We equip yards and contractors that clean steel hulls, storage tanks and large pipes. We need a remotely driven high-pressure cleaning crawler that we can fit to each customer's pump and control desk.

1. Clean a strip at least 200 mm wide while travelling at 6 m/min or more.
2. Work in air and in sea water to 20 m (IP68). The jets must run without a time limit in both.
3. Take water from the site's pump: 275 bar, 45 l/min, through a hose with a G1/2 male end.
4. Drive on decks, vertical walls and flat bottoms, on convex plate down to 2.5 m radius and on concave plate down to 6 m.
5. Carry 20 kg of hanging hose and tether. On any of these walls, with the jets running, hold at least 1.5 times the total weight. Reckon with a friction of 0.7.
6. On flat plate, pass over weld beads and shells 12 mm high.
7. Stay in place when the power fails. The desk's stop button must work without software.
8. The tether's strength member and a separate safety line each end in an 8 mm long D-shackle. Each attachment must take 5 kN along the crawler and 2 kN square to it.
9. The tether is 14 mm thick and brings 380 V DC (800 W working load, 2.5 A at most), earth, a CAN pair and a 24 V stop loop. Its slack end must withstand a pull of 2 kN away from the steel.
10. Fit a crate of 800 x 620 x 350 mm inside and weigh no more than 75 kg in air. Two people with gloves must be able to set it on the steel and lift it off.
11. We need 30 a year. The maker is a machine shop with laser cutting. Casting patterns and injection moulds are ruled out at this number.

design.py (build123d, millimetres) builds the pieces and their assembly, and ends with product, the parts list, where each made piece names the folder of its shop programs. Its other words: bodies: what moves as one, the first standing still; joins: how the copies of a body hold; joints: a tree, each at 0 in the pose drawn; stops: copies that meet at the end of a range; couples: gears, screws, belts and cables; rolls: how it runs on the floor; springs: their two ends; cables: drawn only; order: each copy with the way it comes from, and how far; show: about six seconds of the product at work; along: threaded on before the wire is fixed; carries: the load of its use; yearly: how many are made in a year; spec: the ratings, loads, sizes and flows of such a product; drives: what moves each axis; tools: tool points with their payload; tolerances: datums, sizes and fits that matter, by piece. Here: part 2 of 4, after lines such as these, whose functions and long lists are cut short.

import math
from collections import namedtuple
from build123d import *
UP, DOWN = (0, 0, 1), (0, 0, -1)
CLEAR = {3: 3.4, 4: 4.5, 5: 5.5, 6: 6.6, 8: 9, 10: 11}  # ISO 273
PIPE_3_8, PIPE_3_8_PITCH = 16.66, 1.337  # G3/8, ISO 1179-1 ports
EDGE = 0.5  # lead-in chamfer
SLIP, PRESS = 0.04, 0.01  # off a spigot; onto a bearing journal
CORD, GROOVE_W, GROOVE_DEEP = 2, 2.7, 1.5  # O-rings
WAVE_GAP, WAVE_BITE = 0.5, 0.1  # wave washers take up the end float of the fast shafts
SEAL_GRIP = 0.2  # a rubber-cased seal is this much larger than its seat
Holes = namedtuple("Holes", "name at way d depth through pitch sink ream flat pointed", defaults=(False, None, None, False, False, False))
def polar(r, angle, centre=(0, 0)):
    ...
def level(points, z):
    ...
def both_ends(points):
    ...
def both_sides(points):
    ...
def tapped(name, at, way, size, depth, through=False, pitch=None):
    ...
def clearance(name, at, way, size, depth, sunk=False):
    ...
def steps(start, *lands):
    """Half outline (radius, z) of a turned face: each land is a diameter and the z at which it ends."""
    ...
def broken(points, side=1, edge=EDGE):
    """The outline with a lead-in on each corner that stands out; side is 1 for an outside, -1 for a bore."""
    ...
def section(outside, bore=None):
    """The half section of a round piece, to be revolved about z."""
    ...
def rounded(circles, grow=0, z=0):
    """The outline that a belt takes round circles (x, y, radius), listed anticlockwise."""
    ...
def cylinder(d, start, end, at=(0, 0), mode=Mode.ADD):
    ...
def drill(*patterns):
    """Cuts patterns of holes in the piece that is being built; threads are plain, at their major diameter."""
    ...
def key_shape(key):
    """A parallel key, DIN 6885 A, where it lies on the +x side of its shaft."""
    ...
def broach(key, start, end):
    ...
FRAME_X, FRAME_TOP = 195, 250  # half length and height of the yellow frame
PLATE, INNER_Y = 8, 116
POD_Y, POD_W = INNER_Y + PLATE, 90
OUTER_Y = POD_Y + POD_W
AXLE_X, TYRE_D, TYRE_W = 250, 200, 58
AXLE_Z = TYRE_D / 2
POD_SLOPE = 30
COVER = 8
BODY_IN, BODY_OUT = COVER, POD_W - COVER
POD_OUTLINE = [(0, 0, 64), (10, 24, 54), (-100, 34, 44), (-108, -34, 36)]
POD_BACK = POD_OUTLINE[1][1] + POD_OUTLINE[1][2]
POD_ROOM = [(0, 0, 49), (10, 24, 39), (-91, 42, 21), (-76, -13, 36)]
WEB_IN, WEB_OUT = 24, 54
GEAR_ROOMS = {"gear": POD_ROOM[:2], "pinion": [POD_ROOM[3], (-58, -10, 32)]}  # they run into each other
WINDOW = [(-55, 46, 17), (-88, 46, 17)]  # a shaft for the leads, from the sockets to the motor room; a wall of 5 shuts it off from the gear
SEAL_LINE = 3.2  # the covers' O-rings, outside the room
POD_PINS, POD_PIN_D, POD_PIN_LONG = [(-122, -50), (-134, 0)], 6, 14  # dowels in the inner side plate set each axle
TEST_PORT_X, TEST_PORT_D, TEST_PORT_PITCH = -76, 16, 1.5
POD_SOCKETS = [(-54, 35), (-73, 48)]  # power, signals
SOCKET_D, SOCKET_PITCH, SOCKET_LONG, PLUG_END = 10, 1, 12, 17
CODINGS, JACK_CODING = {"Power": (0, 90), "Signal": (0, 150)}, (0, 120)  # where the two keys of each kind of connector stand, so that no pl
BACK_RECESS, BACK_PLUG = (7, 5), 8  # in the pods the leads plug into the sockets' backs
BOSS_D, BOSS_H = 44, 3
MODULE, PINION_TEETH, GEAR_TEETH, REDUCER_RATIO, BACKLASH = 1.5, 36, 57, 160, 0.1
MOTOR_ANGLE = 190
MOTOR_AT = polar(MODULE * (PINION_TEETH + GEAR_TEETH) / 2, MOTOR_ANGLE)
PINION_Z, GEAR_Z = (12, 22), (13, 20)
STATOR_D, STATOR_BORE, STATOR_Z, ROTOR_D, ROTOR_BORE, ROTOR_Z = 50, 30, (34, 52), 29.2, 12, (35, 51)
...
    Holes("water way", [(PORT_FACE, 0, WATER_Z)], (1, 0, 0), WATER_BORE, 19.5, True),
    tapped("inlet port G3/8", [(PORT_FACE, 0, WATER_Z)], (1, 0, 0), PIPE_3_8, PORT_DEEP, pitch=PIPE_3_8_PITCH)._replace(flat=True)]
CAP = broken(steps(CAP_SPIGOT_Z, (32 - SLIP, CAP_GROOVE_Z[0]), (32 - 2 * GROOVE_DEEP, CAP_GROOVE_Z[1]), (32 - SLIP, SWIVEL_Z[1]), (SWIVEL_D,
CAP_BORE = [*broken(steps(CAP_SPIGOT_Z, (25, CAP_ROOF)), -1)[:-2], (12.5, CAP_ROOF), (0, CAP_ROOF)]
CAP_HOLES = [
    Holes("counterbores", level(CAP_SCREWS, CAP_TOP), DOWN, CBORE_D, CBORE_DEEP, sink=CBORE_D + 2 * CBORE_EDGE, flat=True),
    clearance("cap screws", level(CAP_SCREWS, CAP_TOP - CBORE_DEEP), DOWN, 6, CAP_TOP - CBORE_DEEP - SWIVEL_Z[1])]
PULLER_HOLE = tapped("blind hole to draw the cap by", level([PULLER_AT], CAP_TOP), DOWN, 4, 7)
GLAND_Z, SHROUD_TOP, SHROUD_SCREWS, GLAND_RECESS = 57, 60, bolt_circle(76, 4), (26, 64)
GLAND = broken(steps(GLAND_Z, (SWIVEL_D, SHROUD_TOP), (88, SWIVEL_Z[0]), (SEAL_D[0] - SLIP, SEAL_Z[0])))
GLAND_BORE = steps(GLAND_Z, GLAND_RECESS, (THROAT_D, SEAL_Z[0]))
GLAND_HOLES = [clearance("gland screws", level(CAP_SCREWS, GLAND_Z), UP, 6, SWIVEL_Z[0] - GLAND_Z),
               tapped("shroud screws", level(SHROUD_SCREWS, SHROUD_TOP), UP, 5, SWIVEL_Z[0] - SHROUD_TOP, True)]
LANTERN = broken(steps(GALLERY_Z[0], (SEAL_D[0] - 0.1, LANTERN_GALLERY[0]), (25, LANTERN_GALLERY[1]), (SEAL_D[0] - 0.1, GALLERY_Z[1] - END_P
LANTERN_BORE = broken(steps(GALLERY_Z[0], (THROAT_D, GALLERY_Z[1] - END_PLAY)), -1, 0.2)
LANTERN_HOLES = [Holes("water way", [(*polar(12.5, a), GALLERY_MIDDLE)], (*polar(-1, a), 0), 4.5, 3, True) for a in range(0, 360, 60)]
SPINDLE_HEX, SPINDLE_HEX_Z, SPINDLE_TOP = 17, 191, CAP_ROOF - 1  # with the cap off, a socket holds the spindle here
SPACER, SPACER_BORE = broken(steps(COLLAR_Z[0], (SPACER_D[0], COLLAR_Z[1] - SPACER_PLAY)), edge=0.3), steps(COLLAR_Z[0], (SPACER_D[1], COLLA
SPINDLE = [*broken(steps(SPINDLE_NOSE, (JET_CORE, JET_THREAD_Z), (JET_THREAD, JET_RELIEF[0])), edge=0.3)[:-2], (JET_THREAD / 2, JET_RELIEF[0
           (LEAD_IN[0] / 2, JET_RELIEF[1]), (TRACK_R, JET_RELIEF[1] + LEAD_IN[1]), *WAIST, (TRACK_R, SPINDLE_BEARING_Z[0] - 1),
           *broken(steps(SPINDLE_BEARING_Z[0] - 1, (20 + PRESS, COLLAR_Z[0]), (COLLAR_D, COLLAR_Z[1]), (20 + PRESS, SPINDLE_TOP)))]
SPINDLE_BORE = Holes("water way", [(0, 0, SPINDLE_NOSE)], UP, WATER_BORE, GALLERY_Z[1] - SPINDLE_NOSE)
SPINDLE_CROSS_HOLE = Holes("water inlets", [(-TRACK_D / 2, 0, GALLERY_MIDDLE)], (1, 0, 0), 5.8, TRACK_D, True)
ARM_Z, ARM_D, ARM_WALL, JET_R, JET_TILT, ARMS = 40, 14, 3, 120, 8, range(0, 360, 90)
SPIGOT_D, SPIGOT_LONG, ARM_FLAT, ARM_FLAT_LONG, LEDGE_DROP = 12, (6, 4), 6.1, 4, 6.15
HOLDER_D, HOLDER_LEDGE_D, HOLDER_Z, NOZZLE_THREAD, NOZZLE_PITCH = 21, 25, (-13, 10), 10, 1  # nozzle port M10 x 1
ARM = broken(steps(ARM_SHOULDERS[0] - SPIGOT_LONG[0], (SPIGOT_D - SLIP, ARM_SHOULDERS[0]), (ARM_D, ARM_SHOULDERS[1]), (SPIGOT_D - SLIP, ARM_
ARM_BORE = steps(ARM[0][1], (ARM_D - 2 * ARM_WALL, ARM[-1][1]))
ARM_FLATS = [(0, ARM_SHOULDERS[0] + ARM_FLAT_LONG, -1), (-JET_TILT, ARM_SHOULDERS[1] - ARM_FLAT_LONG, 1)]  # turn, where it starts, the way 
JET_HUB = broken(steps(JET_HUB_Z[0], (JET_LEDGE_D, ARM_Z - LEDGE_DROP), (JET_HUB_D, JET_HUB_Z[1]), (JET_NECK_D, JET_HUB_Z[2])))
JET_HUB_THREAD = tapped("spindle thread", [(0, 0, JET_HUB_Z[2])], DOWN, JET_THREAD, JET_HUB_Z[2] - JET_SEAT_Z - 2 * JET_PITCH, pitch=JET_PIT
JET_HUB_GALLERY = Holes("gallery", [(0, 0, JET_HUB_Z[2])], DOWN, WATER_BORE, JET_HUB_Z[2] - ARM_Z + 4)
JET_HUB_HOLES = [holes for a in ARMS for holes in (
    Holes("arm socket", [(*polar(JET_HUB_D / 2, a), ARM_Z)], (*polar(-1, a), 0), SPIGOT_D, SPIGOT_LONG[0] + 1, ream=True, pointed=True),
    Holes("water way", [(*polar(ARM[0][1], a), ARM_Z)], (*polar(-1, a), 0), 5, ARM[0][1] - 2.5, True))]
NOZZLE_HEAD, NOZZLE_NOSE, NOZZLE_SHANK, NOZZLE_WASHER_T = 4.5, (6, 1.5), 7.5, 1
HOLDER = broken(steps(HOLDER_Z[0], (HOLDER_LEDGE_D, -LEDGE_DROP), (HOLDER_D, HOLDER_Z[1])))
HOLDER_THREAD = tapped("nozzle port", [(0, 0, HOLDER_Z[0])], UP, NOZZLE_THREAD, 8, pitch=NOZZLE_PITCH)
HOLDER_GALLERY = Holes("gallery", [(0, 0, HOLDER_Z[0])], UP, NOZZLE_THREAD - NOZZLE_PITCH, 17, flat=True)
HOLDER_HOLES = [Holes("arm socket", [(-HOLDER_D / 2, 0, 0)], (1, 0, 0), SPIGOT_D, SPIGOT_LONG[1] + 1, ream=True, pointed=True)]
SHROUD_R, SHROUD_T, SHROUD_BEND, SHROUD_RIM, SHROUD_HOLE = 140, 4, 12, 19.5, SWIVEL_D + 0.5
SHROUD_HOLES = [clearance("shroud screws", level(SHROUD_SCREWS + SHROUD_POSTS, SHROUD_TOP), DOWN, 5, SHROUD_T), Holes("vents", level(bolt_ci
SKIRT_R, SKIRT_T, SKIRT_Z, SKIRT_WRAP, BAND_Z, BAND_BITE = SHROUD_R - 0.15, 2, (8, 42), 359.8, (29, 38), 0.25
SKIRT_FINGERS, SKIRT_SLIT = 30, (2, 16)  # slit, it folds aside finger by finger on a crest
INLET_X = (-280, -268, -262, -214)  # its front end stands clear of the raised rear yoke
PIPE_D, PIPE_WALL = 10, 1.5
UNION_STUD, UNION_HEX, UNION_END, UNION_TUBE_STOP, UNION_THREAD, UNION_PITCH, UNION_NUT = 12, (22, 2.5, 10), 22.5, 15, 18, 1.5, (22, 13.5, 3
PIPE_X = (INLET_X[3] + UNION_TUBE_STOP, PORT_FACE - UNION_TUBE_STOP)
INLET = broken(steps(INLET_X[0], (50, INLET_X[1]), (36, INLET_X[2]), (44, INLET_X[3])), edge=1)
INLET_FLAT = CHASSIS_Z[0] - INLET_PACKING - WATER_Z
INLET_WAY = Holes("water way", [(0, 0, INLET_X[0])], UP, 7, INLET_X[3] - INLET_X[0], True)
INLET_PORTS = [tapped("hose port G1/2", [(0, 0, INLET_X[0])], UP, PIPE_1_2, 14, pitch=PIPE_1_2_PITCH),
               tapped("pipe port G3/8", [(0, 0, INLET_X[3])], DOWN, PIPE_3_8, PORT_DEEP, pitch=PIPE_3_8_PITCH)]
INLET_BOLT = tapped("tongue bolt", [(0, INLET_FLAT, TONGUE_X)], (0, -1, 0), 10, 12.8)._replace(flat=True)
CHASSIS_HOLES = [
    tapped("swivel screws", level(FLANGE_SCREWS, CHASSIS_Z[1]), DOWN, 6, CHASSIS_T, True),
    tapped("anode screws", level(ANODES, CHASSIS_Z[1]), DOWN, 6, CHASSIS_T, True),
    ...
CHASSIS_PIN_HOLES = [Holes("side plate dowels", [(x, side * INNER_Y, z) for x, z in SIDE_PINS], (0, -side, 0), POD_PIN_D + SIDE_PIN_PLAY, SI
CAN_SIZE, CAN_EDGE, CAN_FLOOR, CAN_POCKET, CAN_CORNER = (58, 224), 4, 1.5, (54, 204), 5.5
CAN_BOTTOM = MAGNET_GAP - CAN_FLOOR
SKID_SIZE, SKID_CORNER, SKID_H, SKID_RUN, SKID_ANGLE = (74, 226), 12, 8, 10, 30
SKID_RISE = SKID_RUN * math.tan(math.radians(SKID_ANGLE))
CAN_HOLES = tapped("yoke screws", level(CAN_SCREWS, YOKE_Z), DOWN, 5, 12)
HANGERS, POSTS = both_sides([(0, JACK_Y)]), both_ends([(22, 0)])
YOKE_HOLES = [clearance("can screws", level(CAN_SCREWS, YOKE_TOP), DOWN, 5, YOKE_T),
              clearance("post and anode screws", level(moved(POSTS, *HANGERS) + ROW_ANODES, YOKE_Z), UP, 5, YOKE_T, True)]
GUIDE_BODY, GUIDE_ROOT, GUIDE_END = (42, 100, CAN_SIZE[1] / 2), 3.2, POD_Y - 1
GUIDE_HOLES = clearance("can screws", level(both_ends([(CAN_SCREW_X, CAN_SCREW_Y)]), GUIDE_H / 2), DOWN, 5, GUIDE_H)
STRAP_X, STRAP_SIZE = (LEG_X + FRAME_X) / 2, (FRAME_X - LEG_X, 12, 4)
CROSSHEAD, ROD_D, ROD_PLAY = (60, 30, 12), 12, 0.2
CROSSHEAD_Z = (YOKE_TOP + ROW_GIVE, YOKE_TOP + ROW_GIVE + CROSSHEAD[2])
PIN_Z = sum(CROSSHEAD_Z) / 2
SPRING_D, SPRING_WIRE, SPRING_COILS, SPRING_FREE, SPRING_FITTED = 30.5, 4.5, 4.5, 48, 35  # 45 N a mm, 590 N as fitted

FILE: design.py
POST_D, POST_NECK, POST_PLAY, POST_TOP = 12, 9, 1.2, CROSSHEAD_Z[1] + SPRING_FITTED
POST_SHIFT = 0.4  # the posts' holes lie toward the row's middle, so the posts slide freely when the pull spreads the jacks
POST = broken(steps(YOKE_TOP, (POST_NECK, CROSSHEAD_Z[1]), (POST_D, POST_TOP)), edge=0.3)
POST_HOLES = [tapped("spring plate screw", [(0, 0, POST_TOP)], DOWN, 5, 10), tapped("yoke screw", [(0, 0, YOKE_TOP)], UP, 5, 10)]
SPRING_PLATE_T, SPRING_PLATE_R, SPRING_PLATE_HOLE = 4, (7, 16), 19.5
CROSSHEAD_HOLES = [Holes("jack rod", [(0, 0, CROSSHEAD_Z[1])], DOWN, ROD_D + ROD_PLAY, CROSSHEAD[2], True),
                   Holes("posts", level(moved(POSTS, (0, -POST_SHIFT)), CROSSHEAD_Z[1]), DOWN, POST_NECK + POST_PLAY, CROSSHEAD[2], True),
                   clearance("rod screw", [(0, -CROSSHEAD[1] / 2, PIN_Z)], (0, 1, 0), 6, CROSSHEAD[1] / 2),
                   tapped("rod screw's thread", [(0, CROSSHEAD[1] / 2, PIN_Z)], (0, -1, 0), 6, CROSSHEAD[1] / 2, True)]

# Jack, about its rod: the worm gear's head stands on the block, the nose hangs through it and inside the spring, and the motor points to the crawler's middle
NOSE_D, NOSE_Z, ROD_Z = 18, CROSSHEAD_Z[1] + JACK_UP + 2, (CROSSHEAD_Z[0] + 0.5, 120)
JACK_HEAD, JACK_FOOT, JACK_FOOT_SCREWS = (32, 34), (30, 6), both_ends([(8, 23)])
JACK_MOTOR_D, JACK_MOTOR_Z, JACK_MOTOR_END, JACK_CRANK = 28, 179, -60, (10, 8)
JACK_GLAND_Y, JACK_GLAND_D, JACK_GLAND_Z = -35, 8, 162
JACK_BLOCK_HOLES = [Holes("nose", [(0, 0, JACK_BLOCK_Z[1])], DOWN, NOSE_D, JACK_BLOCK_Z[1] - JACK_BLOCK_Z[0], True, ream=True),
                    tapped("foot screws", level(JACK_FOOT_SCREWS, JACK_BLOCK_Z[1]), DOWN, 4, 10),
                    tapped("side plate screws", [(0, INNER_Y - JACK_Y, z) for z in JACK_BLOCK_SCREWS_Z], (0, -1, 0), 6, 13.5)]


# ================================================================ Pod

def pod_groove(z):
    return rounded(POD_ROOM, SEAL_LINE + GROOVE_W / 2, z).cut(rounded(POD_ROOM, SEAL_LINE - GROOVE_W / 2, z))


def make_pod_body(hand=1):
    """hand is 1 at the front right and rear left, -1 at the other two corners."""
    with BuildPart() as body:
        extrude(rounded(POD_OUTLINE, z=BODY_IN), BODY_OUT - BODY_IN)
        for room in GEAR_ROOMS.values():
            extrude(rounded(room, z=BODY_IN), WEB_IN - BODY_IN, UP, mode=Mode.SUBTRACT)
        extrude(rounded(POD_ROOM, z=WEB_OUT), BODY_OUT - WEB_OUT, mode=Mode.SUBTRACT)
        extrude(rounded(WINDOW, z=BODY_IN), WEB_OUT - BODY_IN, mode=Mode.SUBTRACT)
        for z in (BODY_IN, BODY_OUT - GROOVE_DEEP):
            extrude(pod_groove(z), GROOVE_DEEP, UP, mode=Mode.SUBTRACT)
        for _, at, d, floor in BODY_BORES:
            cylinder(d, floor, WEB_OUT, at, Mode.SUBTRACT)
        seats = body.edges().filter_by(GeomType.CIRCLE).filter_by_position(Axis.Z, WEB_OUT, WEB_OUT)
        chamfer([e for e in seats if round(2 * e.radius) in (SPLINE_D, STATOR_D)], EDGE)
        drill(*BODY_INNER_HOLES, *BODY_OUTER_HOLES, BODY_WEB_HOLES, TEST_PORT)
        if hand < 0:
            mirror(about=Plane.XZ, mode=Mode.REPLACE)
    return body.part


def make_inner_cover(hand=1):
    with BuildPart() as cover:
        extrude(rounded(POD_OUTLINE), COVER)
        chamfer(cover.edges().group_by(Axis.Z)[0], EDGE)
        cylinder(BOSS_D, -BOSS_H, 0)
        for _, d, floor in COVER_BORES:
            cylinder(d, floor, COVER, mode=Mode.SUBTRACT)
        chamfer(cover.faces().sort_by(Axis.Z)[-1].inner_wires().edges(), EDGE)
        drill(*INNER_COVER_HOLES, *COVER_DOWEL_HOLES)
        if hand < 0:
            mirror(about=Plane.XZ, mode=Mode.REPLACE)
    return cover.part


def make_outer_cover(hand=1):
    with BuildPart() as cover:
        extrude(rounded(POD_OUTLINE, z=BODY_OUT), COVER)
        cylinder(OUTER_COVER_BORE, BODY_OUT, POD_W, mode=Mode.SUBTRACT)
        chamfer(cover.faces().sort_by(Axis.Z)[-1].edges(), EDGE)
        with BuildSketch(Plane.XY.offset(POD_W)):
            Circle((CARRIER_SEAL_D + GROOVE_W) / 2)
            Circle((CARRIER_SEAL_D - GROOVE_W) / 2, mode=Mode.SUBTRACT)
        extrude(amount=-GROOVE_DEEP, mode=Mode.SUBTRACT)
        drill(*OUTER_COVER_HOLES)
        if hand < 0:
            mirror(about=Plane.XZ, mode=Mode.REPLACE)
    return cover.part


def make_motor_shaft():
    with BuildPart() as shaft:
        revolve(section(MOTOR_SHAFT), Axis.Z)
        add(key_shape(PINION_KEY), mode=Mode.SUBTRACT)
        with Locations((MOTOR_FLAT, 0, MOTOR_FLAT_Z)):  # drives the brake disc, which slides on it
            Box(5, 10, ENCODER_RING_Z - MOTOR_FLAT_Z, align=(Align.MIN, Align.CENTER, Align.MIN), mode=Mode.SUBTRACT)
        drill(RING_SCREW_HOLE)
    return shaft.part


def make_motor_shield():
    with BuildPart() as shield:
        revolve(section(SHIELD, SHIELD_BORE), Axis.Z)
        drill(*SHIELD_HOLES)
    return shield.part


def involute_teeth(teeth, z):
    """Outline of a 20 degree spur gear, with a tooth on +x."""
    pressure = math.radians(20)
    pitch = MODULE * teeth / 2
    base, tip, root = pitch * math.cos(pressure), pitch + MODULE, pitch - 1.25 * MODULE
    involute = lambda a: math.tan(a) - a
    half = lambda r: math.degrees((math.pi * MODULE / 2 - BACKLASH) / (2 * pitch) + involute(pressure) - involute(math.acos(min(base / r, 1))))
    edges = []
    for k in range(teeth):
        flank = lambda side, tooth=k: [(*polar(r, tooth * 360 / teeth + side * half(r)), z) for r in (root, pitch, tip)]
        rising, falling = flank(-1), flank(1)[::-1]
        edges += [Edge.make_three_point_arc(*rising), Edge.make_line(rising[2], falling[0]), Edge.make_three_point_arc(*falling), Edge.make_line(falling[2], flank(-1, k + 1)[0])]
    return Face(Wire(edges))


def make_pinion():
    with BuildPart() as pinion:
        revolve(section(PINION, PINION_BORE), Axis.Z)
        extrude(involute_teeth(PINION_TEETH, PINION_Z[0]), PINION_Z[1] - PINION_Z[0], UP, mode=Mode.INTERSECT)
        broach(PINION_KEY, *PINION_Z)
    return pinion.part


def make_gear():
    with BuildPart() as gear:
        revolve(section(GEAR, GEAR_BORE), Axis.Z)
        extrude(involute_teeth(GEAR_TEETH, GEAR_Z[0]), WAVE_Z[0] - GEAR_Z[0], UP, mode=Mode.INTERSECT)
        broach(INPUT_KEY, GEAR_Z[0], WAVE_Z[0])
    return gear.part


def make_input_shaft():
    with BuildPart() as shaft:
        revolve(section(INPUT_SHAFT), Axis.Z)
        add(key_shape(INPUT_KEY), mode=Mode.SUBTRACT)
    return shaft.part


def make_bearing_carrier():
    with BuildPart() as carrier:
        revolve(section(CARRIER, CARRIER_BORE), Axis.Z)
        drill(*CARRIER_HOLES)
    return carrier.part


def make_wheel_shaft():
    with BuildPart() as shaft:
        revolve(section(WHEEL_SHAFT, [*WHEEL_SHAFT_BORE, (0, SHAFT_END)]), Axis.Z)
        add(key_shape(WHEEL_KEY), mode=Mode.SUBTRACT)
        drill(CUP_HOLES, SHAFT_END_HOLE)
    return shaft.part


def make_seal_sleeve():
    with BuildPart() as sleeve:
        revolve(section(SLEEVE, SLEEVE_BORE), Axis.Z)
    return sleeve.part


# ================================================================ Wheel

def make_wheel_hub():
    with BuildPart() as hub:
        revolve(section(HUB, HUB_BORE), Axis.Z)
        broach(WHEEL_KEY, HUB_Z[0], HUB_Z[2])
        drill(*HUB_HOLES)
    return hub.part


def make_hub_washer():
    with BuildPart() as washer:
        with BuildSketch():
            Circle(HUB_WASHER_D / 2)
        extrude(amount=HUB_WASHER_T)
        drill(*HUB_WASHER_HOLES)
    return washer.part


def make_rim():
    with BuildPart() as rim:
        revolve(section(RIM, RIM_BORE), Axis.Z)
        drill(*RIM_HOLES)
    return rim.part


def tread_groove(side):
    """One slanted groove, from the middle of the tread out through the shoulder."""
    along = Vector(0, -math.sin(math.radians(LUG_ANGLE)), side * math.cos(math.radians(LUG_ANGLE)))
    floor = Plane((TYRE_D / 2 - TREAD_DEEP, 0, side * TYRE_W / 4), x_dir=(1, 0, 0), z_dir=along)
    high = 2 * TREAD_DEEP
    mouth = TREAD_GAP / 2 + high * math.tan(math.radians(TREAD_FLANK))
    with BuildPart(mode=Mode.PRIVATE) as groove:
        with BuildSketch(floor):
            Polygon((0, -TREAD_GAP / 2), (high, -mouth), (high, mouth), (0, TREAD_GAP / 2), align=None)
        extrude(amount=TYRE_W / 2, both=True)
        split(bisect_by=Plane.XY, keep=Keep.TOP if side > 0 else Keep.BOTTOM)
    return groove.part


def make_tyre():
    tread = broken(steps(-TYRE_W / 2, (TYRE_D, TYRE_W / 2)), edge=SHOULDER)
    tread[2:2] = [(TYRE_D / 2, -CENTRE_GROOVE / 2), *steps(-CENTRE_GROOVE / 2, (TYRE_D - 2 * TREAD_DEEP - 1, CENTRE_GROOVE / 2)), (TYRE_D / 2, CENTRE_GROOVE / 2)]
    grooves = {side: tread_groove(side) for side in (1, -1)}
    with BuildPart() as tyre:
        revolve(section(tread, RIM), Axis.Z)
        for side, groove in grooves.items():  # the two rows are staggered by half a lug
            with PolarLocations(0, LUGS, side * 90 / LUGS):
                add(groove, mode=Mode.SUBTRACT)
    return tyre.part


# ================================================================ Frame

def side_outline(half, corner=1):
    with BuildSketch(mode=Mode.PRIVATE) as outline:
        Polygon(*half, *[(-x, y) for x, y in reversed(half)], align=None)
        fillet(outline.vertices().filter_by(lambda v: (v.Y < LEDGE_Z or abs(v.X) > BEAM_X) and abs(v.Y - SLOT_TOP) > 0.1), corner)
    return outline.sketch


def make_inner_plate():
    outline = side_outline(INNER_OUTLINE)
    with BuildPart() as plate:
        extrude(outline, PLATE)
        chamfer(plate.faces().filter_by(Plane.XY).edges(), EDGE)
        with BuildSketch():  # one plate serves both sides, so it has the anchor bar's window at both ends
            with Locations(*both_ends([(CLAMP_AT[0], ANCHOR_TOP)])):
                Rectangle(ANCHOR + ANCHOR_PLAY, ANCHOR + ANCHOR_PLAY, align=(Align.CENTER, Align.MAX))
            with Locations(*PLATE_WINDOWS):
                RectangleRounded(*PLATE_WINDOW, WINDOW_CORNER)
        extrude(amount=PLATE, mode=Mode.SUBTRACT)
        drill(PIN_HOLES, *INNER_PLATE_HOLES, *INNER_EDGE_HOLES)
    return plate.part


def make_outer_plate():
    outline = side_outline(OUTER_OUTLINE, OUTER_CORNER)
    with BuildPart() as plate:
        extrude(outline, PLATE)
        chamfer(plate.faces().filter_by(Plane.XY).edges(), EDGE)
        with Locations(*RAIL_ENDS):
            Hole(RAIL_HOLE / 2)
        drill(*OUTER_PLATE_HOLES)
    return plate.part


def float_outline():
    """The float fills the side between its plates, and follows the backs of the pods."""
    with BuildSketch(mode=Mode.PRIVATE) as outline:
        with Locations((0, FLOAT_BOTTOM)):
            Rectangle(2 * FRAME_X, FRAME_TOP - FLOAT_BOTTOM, align=(Align.CENTER, Align.MIN))
        pod = [(*pod_point(x, y), r) for x, y, r in POD_OUTLINE]
        add([rounded(pod, 1), rounded([(-x, y, r) for x, y, r in reversed(pod)], 1)], mode=Mode.SUBTRACT)
    return outline.sketch


def make_side_float():
    outline = float_outline()
    with BuildPart() as block:
        extrude(outline, FLOAT_W, UP)
        drill(*FLOAT_HOLES)
    return block.part


def make_end_beam(clamp=False):
    with BuildPart() as beam:
        with Locations((BEAM_X + BEAM_PLAY, 0, FRAME_TOP)):
            hung = (Align.MIN, Align.CENTER, Align.MAX)
            Box(FRAME_X - BEAM_X - BEAM_PLAY, 2 * (INNER_Y - BEAM_PLAY), BEAM_DEEP, align=hung)
            Box(FRAME_X - BEAM_X - BEAM_PLAY, 2 * (POD_Y - BEAM_PLAY + 0.2), BEAM_TAB, align=hung)
        drill(*BEAM_HOLES, *[BEAM_CLAMP_HOLES] * clamp)
    return beam.part


def make_rail():
    start = POD_Y + PLUG_HEAD
    with BuildPart() as rail:
        with BuildLine():
            FilletPolyline((-RAIL_X, start), (-RAIL_X, RAIL_Y), (RAIL_X, RAIL_Y), (RAIL_X, start), radius=RAIL_BEND)
        with BuildSketch(Plane((-RAIL_X, start, 0), z_dir=(0, 1, 0))):
            Circle(RAIL_D / 2)
            Circle(RAIL_D / 2 - RAIL_WALL, mode=Mode.SUBTRACT)
        sweep()
    return rail.part


def make_rail_plug():
    with BuildPart() as plug:
        revolve(section(RAIL_PLUG), Axis.Z)
        drill(RAIL_PLUG_HOLE)
    return plug.part


def make_tie_bar():
    with BuildPart() as bar:
        revolve(section(TIE_BAR), Axis.Z)
        drill(*TIE_BAR_HOLES)
    return bar.part


def make_handle():
    with BuildPart() as handle:
        revolve(section(HANDLE), Axis.Z)
        drill(*HANDLE_HOLES)
    return handle.part


def make_handle_bracket():
    eyes = [BRACKET_FEET[0], (0, HANDLE_Z), BRACKET_FEET[1]]
    with BuildPart() as bracket:
        with BuildSketch():
            add(rounded([(*eye, BRACKET_R) for eye in eyes]))
            add(rounded(BRACKET_WINDOW), mode=Mode.SUBTRACT)
            with Locations(*eyes):
                Circle(CLEAR[6] / 2, mode=Mode.SUBTRACT)
        extrude(amount=BRACKET_T)
    return bracket.part


def make_anchor_bar():
    with BuildPart() as bar:
        with BuildSketch(Plane.XZ):
            RectangleRounded(ANCHOR, ANCHOR, 0.5)
        extrude(amount=ANCHOR_END, both=True)
        drill(ANCHOR_HOLES)
    return bar.part


def make_clamp_plate():
    with BuildPart() as plate:
        with BuildSketch():
            RectangleRounded(*CLAMP_PLATE[:2], 1)
        extrude(amount=CLAMP_PLATE[2])
        drill(*CLAMP_PLATE_HOLES)
    return plate.part

# ================================================================ Chassis and electronics box

def make_chassis_plate():
    with BuildSketch(mode=Mode.PRIVATE) as taper:
        add(rounded([(TONGUE_X, 0, TONGUE_R), (10 - BOX_X, -TONGUE_ROOT, 5), (10 - BOX_X, TONGUE_ROOT, 5)]))
        Rectangle(2 * (TONGUE_R - TONGUE_X + 1), 2 * TONGUE_NECK, mode=Mode.INTERSECT)
    with BuildPart() as plate:
        with BuildSketch(Plane.XY.offset(CHASSIS_Z[0])) as outline:
            with Locations((-BOX_X, 0)):
                Rectangle(BOX_X + CHASSIS_FRONT, 2 * INNER_Y, align=(Align.MIN, Align.CENTER))
            fillet(outline.vertices(), BOX_CORNER)
            add(taper.sketch)
            fillet(outline.vertices().filter_by(lambda v: v.X < 0 and abs(abs(v.Y) - TONGUE_NECK) < 0.1), NECK_CORNER)
            with Locations(*CHASSIS_WINDOWS):
                SlotOverall(*CHASSIS_WINDOW, mode=Mode.SUBTRACT)
            with Locations(*JACK_SOCKETS):
                Circle(SOCKET_WELL / 2, mode=Mode.SUBTRACT)
            Circle(FOOT_D / 2 + 0.2, mode=Mode.SUBTRACT)
            with Locations((TONGUE_X, 0)):
                SlotCenterToCenter(TONGUE_SLOT, CLEAR[10], mode=Mode.SUBTRACT)
        extrude(amount=CHASSIS_T)
        drill(*CHASSIS_HOLES, *CHASSIS_PIN_HOLES)
    return plate.part


def make_eye_bush():
    with BuildPart() as bush:
        revolve(section(EYE_BUSH, EYE_BUSH_BORE), Axis.Z)
    return bush.part


def horseshoe(inset=0, corner=BOX_CORNER, z=0):
    """The box in plan: it stands round the swivel, open to the rear."""
    with BuildSketch(Plane.XY.offset(z), mode=Mode.PRIVATE) as outline:
        Rectangle(2 * (BOX_X - inset), 2 * (BOX_Y - inset))
        with Locations((-BOX_X, 0)):
            SlotCenterToCenter(2 * BOX_X, 2 * (BAY_R + inset), mode=Mode.SUBTRACT)
        fillet(outline.vertices().filter_by(lambda v: abs(v.X) > BAY_R + inset + 1), corner)
    return outline.sketch


def make_electronics_box():
    outside, room = horseshoe(z=CHASSIS_Z[1]), horseshoe(BOX_WALL, ROOM_CORNER, BOX_FLOOR)
    with BuildPart() as box:
        extrude(outside, BOX_TOP - CHASSIS_Z[1])
        extrude(room, BOX_TOP - BOX_FLOOR, mode=Mode.SUBTRACT)
        drill(BOX_TOP_HOLES, BOX_BOTTOM_HOLES, EARTH_PAD, *BOX_JIG_HOLES)
    return box.part


def make_lid_gasket():
    outside, room = horseshoe(), horseshoe(BOX_WALL, ROOM_CORNER)
    with BuildPart() as gasket:
        with BuildSketch():
            add(outside)
            add(room, mode=Mode.SUBTRACT)
            with Locations(*LID_SCREWS):
                Circle(LIMITER_D / 2 + 0.1, mode=Mode.SUBTRACT)
        extrude(amount=GASKET_T)
    return gasket.part


def make_lid():
    outside = horseshoe()
    with BuildPart() as lid:
        with BuildSketch():
            add(outside)
            with Locations(*LID_SCREWS):
                Circle(CLEAR[4] / 2, mode=Mode.SUBTRACT)
            with Locations(TETHER_AT):
                Circle(TETHER_D / 2 + 0.2, mode=Mode.SUBTRACT)
        extrude(amount=LID_T)
        drill(*LID_HOLES)
    return lid.part


def make_control_board():
    with BuildPart() as board:
        with BuildSketch():
            Rectangle(*BOARD_SIZE[:2])
            with Locations(*BOARD_SCREWS):
                Circle(3.2 / 2, mode=Mode.SUBTRACT)
        extrude(amount=BOARD_SIZE[2])
    return board.part


# ================================================================ Water circuit

def make_swivel_housing():
    with BuildPart() as housing:
        revolve(section(SWIVEL, SWIVEL_BORE), Axis.Z)
        drill(*SWIVEL_HOLES, *SWIVEL_PORT)
    return housing.part


def make_swivel_cap():
    with BuildPart() as cap:
        revolve(section(CAP, [*CAP_BORE, (0, CAP_TOP)]), Axis.Z)
        drill(*CAP_HOLES, PULLER_HOLE)
    return cap.part


def make_gland_plate():
    with BuildPart() as plate:
        revolve(section(GLAND, GLAND_BORE), Axis.Z)
        drill(*GLAND_HOLES)
    return plate.part


def make_bearing_spacer():
    with BuildPart() as spacer:
        revolve(section(SPACER, SPACER_BORE), Axis.Z)
    return spacer.part


def make_lantern_ring():
    with BuildPart() as ring:
        revolve(section(LANTERN, LANTERN_BORE), Axis.Z)
        drill(*LANTERN_HOLES)
    return ring.part


def make_spindle():
    with BuildPart() as spindle:
        revolve(section(SPINDLE), Axis.Z)
        drill(SPINDLE_BORE, SPINDLE_CROSS_HOLE)
        with BuildSketch(Plane.XY.offset(SPINDLE_HEX_Z)):
            Circle(SPINDLE_HEX)
            RegularPolygon(SPINDLE_HEX / 2, 6, major_radius=False, mode=Mode.SUBTRACT)
        extrude(amount=SPINDLE_TOP - SPINDLE_HEX_Z, mode=Mode.SUBTRACT)
    return spindle.part


def make_jet_hub():
    with BuildPart() as hub:
        revolve(section(JET_HUB), Axis.Z)
        drill(JET_HUB_GALLERY, JET_HUB_THREAD, *JET_HUB_HOLES)
    return hub.part


def make_jet_arm():
    with BuildPart() as arm:
        revolve(section(ARM, ARM_BORE), Axis.Z)
        for turn, start, way in ARM_FLATS:
            with Locations(Rot(0, 0, turn) * Pos(ARM_FLAT, 0, start + way * ARM_FLAT_LONG)):
                Box(ARM_WALL, ARM_D, 2 * ARM_FLAT_LONG, align=(Align.MIN, Align.CENTER, Align.CENTER), mode=Mode.SUBTRACT)
    return arm.part


def make_nozzle_holder():
    with BuildPart() as holder:
        revolve(section(HOLDER), Axis.Z)
        drill(HOLDER_GALLERY, HOLDER_THREAD, *HOLDER_HOLES)
    return holder.part


def make_feed_pipe():
    with BuildPart() as pipe:
        with BuildSketch(Plane.XY.offset(PIPE_X[0])):
            Circle(PIPE_D / 2)
            Circle(PIPE_D / 2 - PIPE_WALL, mode=Mode.SUBTRACT)
        extrude(amount=PIPE_X[1] - PIPE_X[0])
    return pipe.part


def make_inlet_coupling():
    with BuildPart() as coupling:
        revolve(section(INLET), Axis.Z)
        with Locations((0, INLET_FLAT, INLET_X[2])):  # bears under the chassis tongue
            Box(30, 5, INLET_X[3] - INLET_X[2], align=(Align.CENTER, Align.MIN, Align.MIN), mode=Mode.SUBTRACT)
        drill(INLET_WAY, *INLET_PORTS, INLET_BOLT)
    return coupling.part


def make_shroud():
    with BuildPart() as shroud:
        cylinder(2 * SHROUD_R, SHROUD_RIM, SHROUD_TOP)
        fillet(shroud.edges().sort_by(Axis.Z)[-1], SHROUD_BEND)
        offset(amount=-SHROUD_T, openings=shroud.faces().sort_by(Axis.Z)[0])
        cylinder(SHROUD_HOLE, SHROUD_RIM, SHROUD_TOP, mode=Mode.SUBTRACT)
        drill(*SHROUD_HOLES)
    return shroud.part


def make_skirt():
    with BuildPart() as skirt:
        revolve(section(steps(SKIRT_Z[0], (2 * (SKIRT_R + SKIRT_T), SKIRT_Z[1])), steps(SKIRT_Z[0], (2 * SKIRT_R, SKIRT_Z[1]))), Axis.Z, SKIRT_WRAP)
        with Locations((0, 0, SKIRT_Z[0])), PolarLocations(SKIRT_R, SKIRT_FINGERS - 1, SKIRT_WRAP / SKIRT_FINGERS, SKIRT_WRAP * (1 - 1 / SKIRT_FINGERS)):
            Box(4 * SKIRT_T, *SKIRT_SLIT, align=(Align.CENTER, Align.CENTER, Align.MIN), mode=Mode.SUBTRACT)
    return skirt.part


# ================================================================ Magnet rows

def make_magnet_yoke():
    with BuildPart() as yoke:
        with BuildSketch(Plane.XY.offset(YOKE_Z)):
            RectangleRounded(*CAN_SIZE, CAN_EDGE)
        extrude(amount=YOKE_T)
        drill(*YOKE_HOLES)
    return yoke.part


def make_magnet_can():
    with BuildPart() as can:
        with BuildSketch(Plane.XY.offset(CAN_BOTTOM + SKID_RISE)):
            RectangleRounded(*SKID_SIZE, SKID_CORNER)
        extrude(amount=SKID_H - SKID_RISE)
        extrude(can.faces().sort_by(Axis.Z)[0], SKID_RISE, taper=90 - SKID_ANGLE)
        with BuildSketch(Plane.XY.offset(YOKE_Z)):
            RectangleRounded(*CAN_SIZE, CAN_EDGE)
        extrude(amount=CAN_BOTTOM + SKID_H - YOKE_Z)
        with BuildSketch(Plane.XY.offset(YOKE_Z)):
            RectangleRounded(*CAN_POCKET, CAN_CORNER)
        extrude(amount=-MAGNET_BLOCK[2], mode=Mode.SUBTRACT)
        drill(CAN_HOLES)
    return can.part


def guide_outline():
    wide, back, front = GUIDE_BODY
    with BuildSketch(mode=Mode.PRIVATE) as outline:
        with Locations((0, back)):
            Rectangle(wide, front - back, align=(Align.CENTER, Align.MIN))
        with Locations((GUIDE_X - MAGNET_X, back)):
            Rectangle(GUIDE_W - 2 * GUIDE_PLAY, GUIDE_END - back, align=(Align.CENTER, Align.MIN))
        fillet(outline.vertices().filter_by(lambda v: abs(v.Y - front) < 0.1 and abs(v.X) < wide / 2 - 0.1), GUIDE_ROOT)
        chamfer(outline.vertices().group_by(Axis.Y)[-1], EDGE)
    return outline.sketch


def make_guide_block():
    """Turned over, it serves the row's other end."""
    outline = guide_outline()
    with BuildPart() as block:
        extrude(outline, GUIDE_H / 2, both=True)
        drill(GUIDE_HOLES)
    return block.part


def make_stop_strap():
    with BuildPart() as strap:
        with BuildSketch():
            RectangleRounded(*STRAP_SIZE[:2], 1)
            with Locations(*[(x - STRAP_X, 0) for x in STRAP_SCREWS_X]):
                Circle(CLEAR[4] / 2, mode=Mode.SUBTRACT)
        extrude(amount=STRAP_SIZE[2])
    return strap.part


def make_jack_block():
    with BuildPart() as block:
        with BuildSketch(Plane.XY.offset(JACK_BLOCK_Z[0])):
            with Locations((0, JACK_BLOCK_Y - JACK_Y)):
                Rectangle(JACK_BLOCK_W, INNER_Y - JACK_BLOCK_Y, align=(Align.CENTER, Align.MIN))
        extrude(amount=JACK_BLOCK_Z[1] - JACK_BLOCK_Z[0])
        drill(*JACK_BLOCK_HOLES)
    return block.part


def make_crosshead():
    with BuildPart() as head:
        with Locations((0, 0, PIN_Z)):
            Box(*CROSSHEAD)
        drill(*CROSSHEAD_HOLES)
    return head.part


def make_hanger_post():
    with BuildPart() as post:
        revolve(section(POST), Axis.Z)
        drill(*POST_HOLES)
    return post.part


def make_spring_plate():
    end, middle = SPRING_PLATE_R
    with BuildPart() as plate:
        with BuildSketch():
            for at in POSTS:
                add(rounded([(0, 0, middle), (*at, end)]))
            Circle(SPRING_PLATE_HOLE / 2, mode=Mode.SUBTRACT)
            with Locations(*POSTS):
                Circle(CLEAR[5] / 2, mode=Mode.SUBTRACT)
        extrude(amount=SPRING_PLATE_T)
    return plate.part


def make_row_spring():
    with BuildPart() as spring:
        with BuildSketch():
            Circle(SPRING_D / 2)
            Circle(SPRING_D / 2 - SPRING_WIRE, mode=Mode.SUBTRACT)
        extrude(amount=SPRING_FITTED)
    return spring.part


# ================================================================ Bought parts

SOCKET_KEY = {3: 2.5, 4: 3, 5: 4, 6: 5, 8: 6}
SMALL_KEY = {3: 2, 4: 2.5, 5: 3, 6: 4, 8: 5}


def hexagon(across, start, end, mode=Mode.ADD):
    extrude(Face(Wire.make_polygon([(*polar(across / math.sqrt(3), a), start) for a in range(0, 360, 60)])), end - start, UP, mode=mode)


def shank(d, length):
    return [(0.4 * d, -length), (d / 2, 0.1 * d - length)]


def make_cap_screw(d, length):
    head = {3: 5.5, 4: 7, 5: 8.5, 6: 10, 8: 13}[d] / 2
    with BuildPart() as screw:
        revolve(section([*shank(d, length), (d / 2, 0), (head, 0), (head, 0.9 * d), (head - 0.08 * d, d)]), Axis.Z)
        hexagon(SOCKET_KEY[d], 0.45 * d, d, Mode.SUBTRACT)
    return screw.part


def make_sunk_screw(d, length):
    with BuildPart() as screw:
        revolve(section([*shank(d, length), (d / 2, -0.62 * d), (1.12 * d, 0)]), Axis.Z)
        hexagon(SMALL_KEY[d], -0.44 * d, 0, Mode.SUBTRACT)
    return screw.part


def make_button_screw(d, length):
    head, high = {3: 5.7, 4: 7.6, 5: 9.5, 6: 10.5}[d] / 2, 0.55 * d
    with BuildPart() as screw:
        with BuildSketch(Plane.XZ):
            with BuildLine():
                Polyline((0.44 * head, high), (0, high), (0, -length), *shank(d, length), (d / 2, 0), (head, 0), (head, 0.15 * high))
                ThreePointArc((head, 0.15 * high), (0.77 * head, 0.64 * high), (0.44 * head, high))
            make_face()
        revolve(axis=Axis.Z)
        hexagon(SMALL_KEY[d], 0.4 * high, high, Mode.SUBTRACT)
    return screw.part


def make_hex_bolt(d, length, across, high):
    with BuildPart() as bolt:
        hexagon(across, 0, high)
        revolve(section(broken(steps(0, (1.16 * across, high)), edge=0.08 * across)), Axis.Z, mode=Mode.INTERSECT)
        revolve(section([*shank(d, length), (d / 2, 0)]), Axis.Z)
    return bolt.part


def make_nut(d, across, high):
    with BuildPart() as nut:
        hexagon(across, 0, high)
        cylinder(d, 0, high, mode=Mode.SUBTRACT)
    return nut.part


def make_jack():
    seat, (wide, high) = JACK_BLOCK_Z[1], JACK_HEAD
    with BuildPart() as jack:
        revolve(section(broken(steps(NOSE_Z, (NOSE_D - SLIP, seat)))[:2] + [((NOSE_D - SLIP) / 2, seat)]), Axis.Z)
        with BuildSketch(Plane.XY.offset(seat)):
            RectangleRounded(wide, wide, 4)
        extrude(amount=high)
        with Locations((0, 0, seat)):
            Box(JACK_BLOCK_W, *JACK_FOOT, align=(Align.CENTER, Align.MIN, Align.MIN))
        with BuildSketch(Plane((0, 0, JACK_MOTOR_Z), z_dir=(0, -1, 0))):
            Circle(JACK_MOTOR_D / 2)
        extrude(amount=-JACK_MOTOR_END)
        with BuildSketch(Plane((0, JACK_MOTOR_END, JACK_MOTOR_Z), z_dir=(0, -1, 0))):  # to wind it by hand
            RegularPolygon(JACK_CRANK[0] / 2, 6, major_radius=False)
        extrude(amount=JACK_CRANK[1])
        cylinder(JACK_GLAND_D, JACK_GLAND_Z, JACK_MOTOR_Z, (0, JACK_GLAND_Y))
        cylinder(ROD_D + 2 * SLIP, NOSE_Z, ROD_Z[1] + JACK_UP + 2, mode=Mode.SUBTRACT)
        drill(clearance("foot screws", level(JACK_FOOT_SCREWS, seat + JACK_FOOT[1]), DOWN, 4, JACK_FOOT[1]))
    return jack.part


def make_jack_rod():
    with BuildPart() as rod:
        revolve(section(broken(steps(ROD_Z[0], (ROD_D, ROD_Z[1])))), Axis.Z)
        drill(Holes("eye", [(0, -ROD_D / 2, PIN_Z)], (0, 1, 0), 6.1, ROD_D, True))
    return rod.part


def make_stud_coupling():
    """Its soft face seal is not drawn."""
    across, collar, top = UNION_HEX
    with BuildPart() as body:
        revolve(section([*shank(PIPE_3_8, UNION_STUD), (PIPE_3_8 / 2, 0), *steps(0, (across - 0.1, top), (UNION_THREAD, UNION_END))]), Axis.Z)
        hexagon(across, collar, top)
        cylinder(PIPE_D - 2 * PIPE_WALL, -UNION_STUD, UNION_END, mode=Mode.SUBTRACT)
        cylinder(PIPE_D, UNION_TUBE_STOP, UNION_END, mode=Mode.SUBTRACT)
    return body.part


def make_union_nut():
    """With its cutting ring."""
    with BuildPart() as nut:
        hexagon(*UNION_NUT)
        cylinder(UNION_THREAD, UNION_NUT[1], UNION_END, mode=Mode.SUBTRACT)
        cylinder(PIPE_D, UNION_END, UNION_NUT[2], mode=Mode.SUBTRACT)
    return nut.part


def make_ring(bore, outside, start, end):
    with BuildPart() as ring:
        revolve(section(steps(start, (outside, end)), steps(start, (bore, end))), Axis.Z)
    return ring.part


def make_wave_washer(bore, outside):
    return make_ring(bore, outside, -WAVE_BITE, WAVE_GAP + WAVE_BITE)  # drawn flat, and into both faces that it presses on


def make_bearing(number):
    """Inner and outer ring."""
    bore, outside, width = BEARINGS[number]
    race = bore + 0.32 * (outside - bore)
    return make_ring(bore, race, 0, width), make_ring(race + 0.5, outside, 0, width)


def make_dowel(d, length):
    with BuildPart() as pin:
        revolve(section(broken(steps(0, (d, length)), edge=0.1 * d)), Axis.Z)
    return pin.part


def make_e_clip(groove, outside, thick):
    with BuildPart() as clip:
        with BuildSketch():
            Circle(outside / 2)
            Circle(groove / 2, mode=Mode.SUBTRACT)
            Rectangle(outside, 0.85 * groove, align=(Align.MIN, Align.CENTER), mode=Mode.SUBTRACT)
        extrude(amount=thick)
    return clip.part


def make_circlip(bore, outside, start, end):
    with BuildPart() as clip:
        revolve(section(steps(start, (outside, end)), steps(start, (bore, end))), Axis.Z, 335)
    return clip.part


def make_o_ring(bore):
    with BuildPart() as ring:
        Torus((bore + CORD) / 2, CORD / 2)
    return ring.part


def make_cover_o_ring():
    path = rounded(POD_ROOM, SEAL_LINE).outer_wire()
    with BuildPart() as ring:
        with BuildSketch(Plane(path @ 0, z_dir=path % 0)):
            Circle(CORD / 2)
        sweep(path=path)
    return ring.part


def make_lip_seal(shaft, outside, width, lip):
    """Open toward +z; the lip is drawn into the shaft by its preload."""
    r, R = shaft / 2, outside / 2
    with BuildPart() as seal:
        revolve(section([(R, 0), (R, width), (R - 1.2, width), (R - 1.2, 2), (r + 1.8, 2), (r + 1.8, width - 0.5)],
                        [(r + 0.3, 0), (r - lip, width / 2), (r - lip, width - 0.5)]), Axis.Z)
    return seal.part


def make_brake():
    with BuildPart() as brake:
        revolve(section(steps(SHIELD_Z[1], (BRAKE_D, BRAKE_END)), steps(SHIELD_Z[1], (14, 62), (25, 64.5), (14, BRAKE_END))), Axis.Z)
        drill(clearance("screws", level(BRAKE_SCREWS, BRAKE_END), DOWN, 3, BRAKE_END - SHIELD_Z[1]))
    return brake.part


def make_encoder():
    with BuildPart() as encoder:
        revolve(section(steps(BRAKE_END, (BRAKE_D, ENCODER_END)), steps(BRAKE_END, (21, 77), (10, ENCODER_END))), Axis.Z)
        drill(clearance("screws", level(BRAKE_SCREWS, ENCODER_END), DOWN, 3, ENCODER_END - BRAKE_END))
    return encoder.part


def make_brake_disc():
    """It is free to slide on the flat of the motor shaft."""
    start, lining, end = [SHIELD_Z[1] + z for z in (2.2, 4.3, 8)]
    with BuildPart() as disc:
        revolve(section(steps(start, (24, lining), (13, end))), Axis.Z)
        with BuildSketch(Plane.XY.offset(start)):
            Circle(BEARINGS["688"][0] / 2)
            with Locations((MOTOR_FLAT + SLIP / 2, 0)):
                Rectangle(5, 10, align=(Align.MIN, Align.CENTER), mode=Mode.SUBTRACT)
        extrude(amount=end - start, mode=Mode.SUBTRACT)
    return disc.part


def make_encoder_ring():
    """A screw clamps it against a shoulder; it comes off to change the brake."""
    return make_ring(ENCODER_RING_BORE, 20, ENCODER_RING_Z, ENCODER_RING_END)


def make_lead_bush():
    with BuildPart() as bush:
        revolve(section(steps(SHIELD_Z[0], (LEAD_HOLE_D + 0.3, SHIELD_Z[1]), (6.5, SHIELD_Z[1] + 1)), steps(SHIELD_Z[0], (3.4, SHIELD_Z[1] + 1))), Axis.Z)
    return bush.part


def make_circular_spline():
    with BuildPart() as spline:
        revolve(section(steps(SPLINE_Z[0], (SPLINE_D - 0.02, SPLINE_Z[1])), steps(SPLINE_Z[0], (CUP_D + 0.2, SPLINE_Z[1]))), Axis.Z)
        drill(tapped("screws", level(SPLINE_SCREWS, SPLINE_Z[0]), UP, 3, SPLINE_Z[1] - SPLINE_Z[0], True))
    return spline.part


def make_flexspline():
    with BuildPart() as cup:
        revolve(section(steps(SPLINE_Z[0], (CUP_D, CUP_FLOOR + 0.8), (32, CUP_END)), steps(SPLINE_Z[0], (CUP_D - 1.4, CUP_FLOOR), (16, CUP_END))), Axis.Z)
        drill(clearance("screws", level(CUP_SCREWS, CUP_END), DOWN, 5, CUP_END - CUP_FLOOR))
    return cup.part


def make_wave_generator():
    with BuildPart() as cam:
        revolve(section(steps(WAVE_Z[0], (20, SPLINE_Z[0]), (CUP_D - 1.6, SPLINE_Z[1]), (20, WAVE_Z[1])), steps(WAVE_Z[0], (INPUT_KEY.shaft, WAVE_Z[1]))), Axis.Z)
        broach(INPUT_KEY, *WAVE_Z)
    return cam.part


def keyed(d, coding, start, end, mode=Mode.ADD):
    """A round nose with a keyway at each angle of its coding."""
    with BuildSketch(Plane.XY.offset(start), mode=Mode.PRIVATE) as nose:
        Circle(d / 2)
        with Locations(*[Rot(0, 0, angle) * Pos(d / 2, 0) for angle in coding]):
            Rectangle(0.2 * d, 0.2 * d, mode=Mode.SUBTRACT)
    extrude(nose.sketch, end - start, UP, mode=mode)


def make_line_socket(coding):
    with BuildPart() as socket:
        revolve(section([*shank(SOCKET_D, SOCKET_LONG), (SOCKET_D / 2, 0)]), Axis.Z)
        hexagon(14, 0, 4)
        keyed(9, coding, 4, 11)
        keyed(BACK_RECESS[0], coding, -SOCKET_LONG, BACK_RECESS[1] - SOCKET_LONG, Mode.SUBTRACT)
    return socket.part


def make_line_plug(coding):
    with BuildPart() as plug:
        revolve(section(broken(steps(5, (13.5, 14), (9, PLUG_END)), edge=1)), Axis.Z)
        keyed(9, coding, 5, 11, Mode.SUBTRACT)
    return plug.part


def make_back_plug(coding, recess, grip):
    """Its nose points up, into the back of a socket."""
    with BuildPart() as plug:
        cylinder(1.3 * recess[0], -grip, 0)
        keyed(recess[0], coding, 0, recess[1])
    return plug.part


def make_line_splice():
    with BuildPart() as splice:
        revolve(section(broken(steps(0, (SPLICE_D, SPLICE_LONG)), edge=1)), Axis.Z)
    return splice.part


def driver_plug_outline(rib):
    with BuildSketch(mode=Mode.PRIVATE) as outline:
        Rectangle(14, 5)
        chamfer(outline.vertices().group_by(Axis.Y)[-1], 1.2)
        with Locations((rib, -2.5)):
            Rectangle(1.5, 2.4, mode=Mode.SUBTRACT)
    return outline.sketch


def make_servo_driver():
    mouths = [Pos(0, y) * driver_plug_outline(rib) for y, rib in zip(DRIVER_LANES, DRIVER_CODINGS.values())]
    with BuildPart() as driver:
        with BuildSketch():
            RectangleRounded(*DRIVER_SIZE[:2], 2)
            with Locations(*DRIVER_SCREWS):
                Circle(CLEAR[3] / 2, mode=Mode.SUBTRACT)
        extrude(amount=DRIVER_SIZE[2])
        with BuildSketch(Plane.XY.offset(DRIVER_SIZE[2])):  # keyed headers: motor and brake, feedback, supply and bus
            with Locations(*[(0, y) for y in DRIVER_LANES]):
                Rectangle(16, 7)
            add(mouths, mode=Mode.SUBTRACT)
        extrude(amount=4)
    return driver.part

def make_converter():
    with BuildPart() as converter:
        with BuildSketch():
            RectangleRounded(*CONVERTER_SIZE[:2], 2)
            with Locations(*CONVERTER_SCREWS):
                Circle(CLEAR[3] / 2, mode=Mode.SUBTRACT)
        extrude(amount=CONVERTER_SIZE[2])
        with Locations((CONVERTER_BLOCK_X, 0, CONVERTER_SIZE[2])):
            Box(*CONVERTER_BLOCK, align=(Align.CENTER, Align.CENTER, Align.MIN))
    return converter.part


def make_earth_lug():
    with BuildPart() as lug:
        with BuildSketch():
            add(rounded([(0, 0, 4), (LUG_LONG - 2, 0, 2)]))
            Circle(4.3 / 2, mode=Mode.SUBTRACT)
        extrude(amount=LUG_T)
        with Locations((LUG_LONG - 3, 0, 2)):
            Box(6, 4, 4)
    return lug.part


def make_depth_sensor():
    with BuildPart() as sensor:
        revolve(section([*shank(SOCKET_D, SOCKET_LONG), *steps(0, (SOCKET_D, 6), (13, 12))]), Axis.Z)
        hexagon(16, 0, 6)
        cylinder(4, 9, 12, mode=Mode.SUBTRACT)
    return sensor.part


def make_driver_plug(rib):
    outline = driver_plug_outline(rib)
    with BuildPart() as plug:
        extrude(outline, DRIVER_PLUG)
    return plug.part


def make_spacer(d, across, length, male, female):
    with BuildPart() as post:
        hexagon(across, 0, length)
        revolve(section([*shank(d, male), (d / 2, 0)]), Axis.Z)
        cylinder(d, length - female, length, mode=Mode.SUBTRACT)
    return post.part


def make_leak_probe():
    with BuildPart() as probe:
        with BuildSketch():
            RectangleRounded(24, 12, 2)
        extrude(amount=5)
    return probe.part


def socket_flange():
    with BuildSketch(mode=Mode.PRIVATE) as flange:
        RectangleRounded(TETHER_FLANGE[0], TETHER_FLANGE[0], 3)
        with Locations(*TETHER_SCREWS):
            Circle(CLEAR[3] / 2, mode=Mode.SUBTRACT)
    return flange.sketch


def make_socket_gasket():
    flange = socket_flange()
    with BuildPart() as gasket:
        extrude(flange, TETHER_GASKET_T)
        cylinder(TETHER_D + 0.4, 0, TETHER_GASKET_T, mode=Mode.SUBTRACT)
    return gasket.part


def make_tether_socket():
    flange = socket_flange()
    with BuildPart() as socket:
        extrude(flange, TETHER_FLANGE[1])
        cylinder(TETHER_D, -TETHER_BACK, 0)
        cylinder(TETHER_THREAD, TETHER_FLANGE[1], TETHER_TOP)
        cylinder(TETHER_D, 12, TETHER_TOP, mode=Mode.SUBTRACT)
        keyed(TETHER_RECESS[0], CODINGS["Power"], -TETHER_BACK, TETHER_RECESS[1] - TETHER_BACK, Mode.SUBTRACT)
    return socket.part


def make_socket_cap():
    with BuildPart() as cap:
        revolve(section(broken(steps(10, (35, 31)), edge=1.5)), Axis.Z)
        with BuildSketch(Plane.YZ):  # the moulded strap
            add(rounded([(23, 26, 7), (0, 30, 3), (12, 22, 3)]))
            add(rounded([(23, 26, 5), (19, 26.5, 4.5)]), mode=Mode.SUBTRACT)
        extrude(amount=1.5, both=True)
        cylinder(TETHER_THREAD, 10, TETHER_TOP, mode=Mode.SUBTRACT)
    return cap.part


def make_clamp_half(upper):
    high = CLAMP_H / 2
    with BuildPart() as half:
        with BuildSketch():
            RectangleRounded(30, 42, 11)
            with Locations(*both_sides([(0, CLAMP_BOLTS)])):
                Circle(CLEAR[6] / 2, mode=Mode.SUBTRACT)
        extrude(amount=high)
        with Locations((0, 0, 0 if upper else high)):
            Cylinder(7, 40, rotation=(0, 90, 0), mode=Mode.SUBTRACT)
        if upper:
            drill(Holes("counterbores", level(both_sides([(0, CLAMP_BOLTS)]), high), DOWN, 11, CLAMP_CBORE))
    return half.part


def make_nozzle():
    with BuildPart() as nozzle:
        revolve(section([*shank(NOZZLE_THREAD, NOZZLE_SHANK), (NOZZLE_THREAD / 2, 0)]), Axis.Z)
        hexagon(14, 0, NOZZLE_HEAD - NOZZLE_NOSE[1])
        revolve(section([(6.5, NOZZLE_HEAD - NOZZLE_NOSE[1]), (NOZZLE_NOSE[0] / 2, NOZZLE_HEAD)]), Axis.Z)
        cylinder(5, -NOZZLE_SHANK, 2, mode=Mode.SUBTRACT)
        cylinder(1.1, 2, NOZZLE_HEAD, mode=Mode.SUBTRACT)
        with Locations((0, 0, NOZZLE_HEAD)):  # the fan spreads along this slot, square to the nozzle's path
            Box(14, 1.6, 1, mode=Mode.SUBTRACT)
    return nozzle.part


def make_band_clamp():
    r = SKIRT_R + SKIRT_T - BAND_BITE
    with BuildPart() as band:
        revolve(section(steps(BAND_Z[0], (2 * r + 1.4, BAND_Z[1])), steps(BAND_Z[0], (2 * r, BAND_Z[1]))), Axis.Z)
        with Locations((0, r + 4.6, sum(BAND_Z) / 2)):
            Box(18, 9, 11)
    return band.part


def make_magnet_array():
    wide, pitch, high = MAGNET_BLOCK
    with BuildPart() as array:
        with BuildSketch():
            with GridLocations(0, pitch, 1, MAGNET_BLOCKS):
                RectangleRounded(wide, pitch + 0.01, 0.8)
        extrude(amount=high)
    return array.part


def make_anode(d, high, screw):
    with BuildPart() as anode:
        revolve(section([(d / 2, 0), (d / 2 - high / 4, high)], steps(0, (CLEAR[screw], high))), Axis.Z)
    return anode.part


# ================================================================ Places

CORNERS = {"front left": (1, 1), "front right": (1, -1), "rear left": (-1, 1), "rear right": (-1, -1)}
HANDS = [-ahead * side for ahead, side in CORNERS.values()]
PODS = [Plane((ahead * AXLE_X, side * POD_Y, AXLE_Z), (ahead * math.cos(math.radians(POD_SLOPE)), 0, -math.sin(math.radians(POD_SLOPE))), (0, side, 0)).location
        for ahead, side in CORNERS.values()]
HALF_TURNS = [Rot(0, 0, 0), Rot(0, 0, 180)]  # right and left side; front and rear end
SIDES = [turn * Rot(90, 0, 0) for turn in HALF_TURNS]
ROWS = [turn * Pos(MAGNET_X, 0, 0) for turn in HALF_TURNS]
MOTORS = [pod * Pos(MOTOR_AT[0], hand * MOTOR_AT[1], 0) for pod, hand in zip(PODS, HANDS)]
INPUTS = [pod * Rot(0, 0, hand * MOTOR_ANGLE) for pod, hand in zip(PODS, HANDS)]
ROTORS = [motor * Rot(0, 0, hand * MOTOR_ANGLE + 180 + 180 / PINION_TEETH) for motor, hand in zip(MOTORS, HANDS)]
WHEELS = [pod * Pos(0, 0, WHEEL_Z) * Rot(0 if hand > 0 else 180, 0, 0) for pod, hand in zip(PODS, HANDS)]
HOLDERS = [Rot(0, 0, a) * Pos(JET_R, 0, ARM_Z) * Rot(-JET_TILT, 0, 0) for a in ARMS]
SPOKES = [Rot(0, 0, a) * Pos(0, 0, ARM_Z) * Rot(0, 90, 0) for a in ARMS]
JACKS = [row * Pos(x, y) * Rot(0, 0, 0 if y > 0 else 180) for row in ROWS for x, y in HANGERS]
JACK_PORTS = [Pos(x, y, CHASSIS_Z[1]) * Rot(180, 0, 0) for x, y in JACK_SOCKETS]
GUIDES = [row * Pos(0, 0, YOKE_TOP + GUIDE_H / 2) * Rot(over, 0, 0) for row in ROWS for over in (0, 180)]
UNIONS = [Plane((x, 0, WATER_Z), (0, 1, 0), (way, 0, 0)).location for x, way in ((PORT_FACE, -1), (INLET_X[3], 1))]
ALONG_X = Plane((0, 0, WATER_Z), (0, 1, 0), (1, 0, 0)).location
CLAMP = Pos(*CLAMP_AT, FRAME_TOP)
BOX_SOCKETS = [Plane(at, z_dir=(0, -1, 0)).location for at in REAR_SOCKETS] + [Plane(at, z_dir=(1, 0, 0)).location for at in FRONT_SOCKETS]


def placed(frames, piece, points=((0, 0),), z=0, over=False, hands=None):
    """Copies of a piece at points of each frame, upside down if over."""
    return [frame * Pos(x, hand * y, z) * Rot(180 * over, 0, 0) * piece for frame, hand in zip(frames, hands or [1] * len(frames)) for x, y in points]


def in_pods(piece, points=((0, 0),), z=0, over=False):
    return placed(PODS, piece, points, z, over, HANDS)


def on_frame(piece, points=((0, 0),), z=0, over=False):
    return placed([Location()], piece, points, z, over)


if __name__ == "__main__":
    body, inner, outer = [{hand: make(hand) for hand in (1, -1)} for make in (make_pod_body, make_inner_cover, make_outer_cover)]
    rings = {number: make_bearing(number) for number in BEARINGS}
    cover_o_ring, lip_seal, oil_seal = make_cover_o_ring(), make_lip_seal(SLEEVE_D, 40 + SEAL_GRIP, 7, 0.3), make_lip_seal(TRACK_D, OIL_SEAL_D + SEAL_GRIP, OIL_SEAL_W, 0.3)
    sockets, plugs = [[make(coding) for coding in CODINGS.values()] for make in (make_line_socket, make_line_plug)]
    back_plugs = [Pos(0, 0, -SOCKET_LONG) * make_back_plug(coding, BACK_RECESS, BACK_PLUG) for coding in CODINGS.values()]
    pod_ports = [in_pods(Location(), [at], 0, True) for at in POD_SOCKETS]
    driver_plugs, bracket = [Pos(0, y) * make_driver_plug(rib) for y, rib in zip(DRIVER_LANES, DRIVER_CODINGS.values())], make_handle_bracket()
    cover_screw, pod_screw, tie_screw = make_sunk_screw(4, 16), make_sunk_screw(8, 30), make_sunk_screw(5, 16)
    bracket_bolt, bracket_washer, handle_screw = make_hex_bolt(6, 12, 10, 4), make_ring(6.4, 12, 0, 1.6), make_button_screw(6, 16)
    spindle_rings, shaft_rings = [[[Pos(0, 0, z) * ring for z in heights] for ring in rings[number]] for number, heights in (("6804", SPINDLE_BEARING_Z), ("7005", WHEEL_BEARING_Z[:2]))]
    bracket_in, bracket_out, test_port = INNER_Y - BRACKET_T, OUTER_Y + PLATE + BRACKET_T, Pos(TEST_PORT_X, 0, POD_W / 2)
    test_ports = [*[pod * test_port * Rot(-90 * hand, 0, 0) * Pos(0, 0, POD_BACK) for pod, hand in zip(PODS, HANDS)], Plane(BOX_TEST_PORT_AT, z_dir=(1, 0, 0)).location]
    assembly = Compound(children=[
        make_chassis_plate(),  # Chassis plate-1
        *placed(SIDES, make_inner_plate(), z=INNER_Y),  # Inner side plate
        *placed(SIDES, make_outer_plate(), z=OUTER_Y),  # Outer side plate
        *placed(SIDES, make_side_float(), z=POD_Y + FLOAT_PLAY),  # Side float
        *placed(SIDES, make_tie_bar(), TIES, POD_Y),  # Tie bar
        *placed(SIDES, tie_screw, TIES, INNER_Y, True),  # Tie bar screw
        *placed(SIDES, tie_screw, TIES, OUTER_Y + PLATE),  # Tie bar screw
        *placed(SIDES, pod_screw, INNER_BOLTS, INNER_Y, True),  # Pod screw
        *placed(SIDES, pod_screw, OUTER_BOLTS, OUTER_Y + PLATE),  # Pod screw
        *placed(SIDES, make_dowel(POD_PIN_D, POD_PIN_LONG), PIN_PLACES, INNER_Y),  # Pod dowel
        *placed(SIDES, make_dowel(POD_PIN_D, SIDE_PIN_LONG), SIDE_PINS, INNER_Y - SIDE_PIN_DEEP),  # Side plate dowel
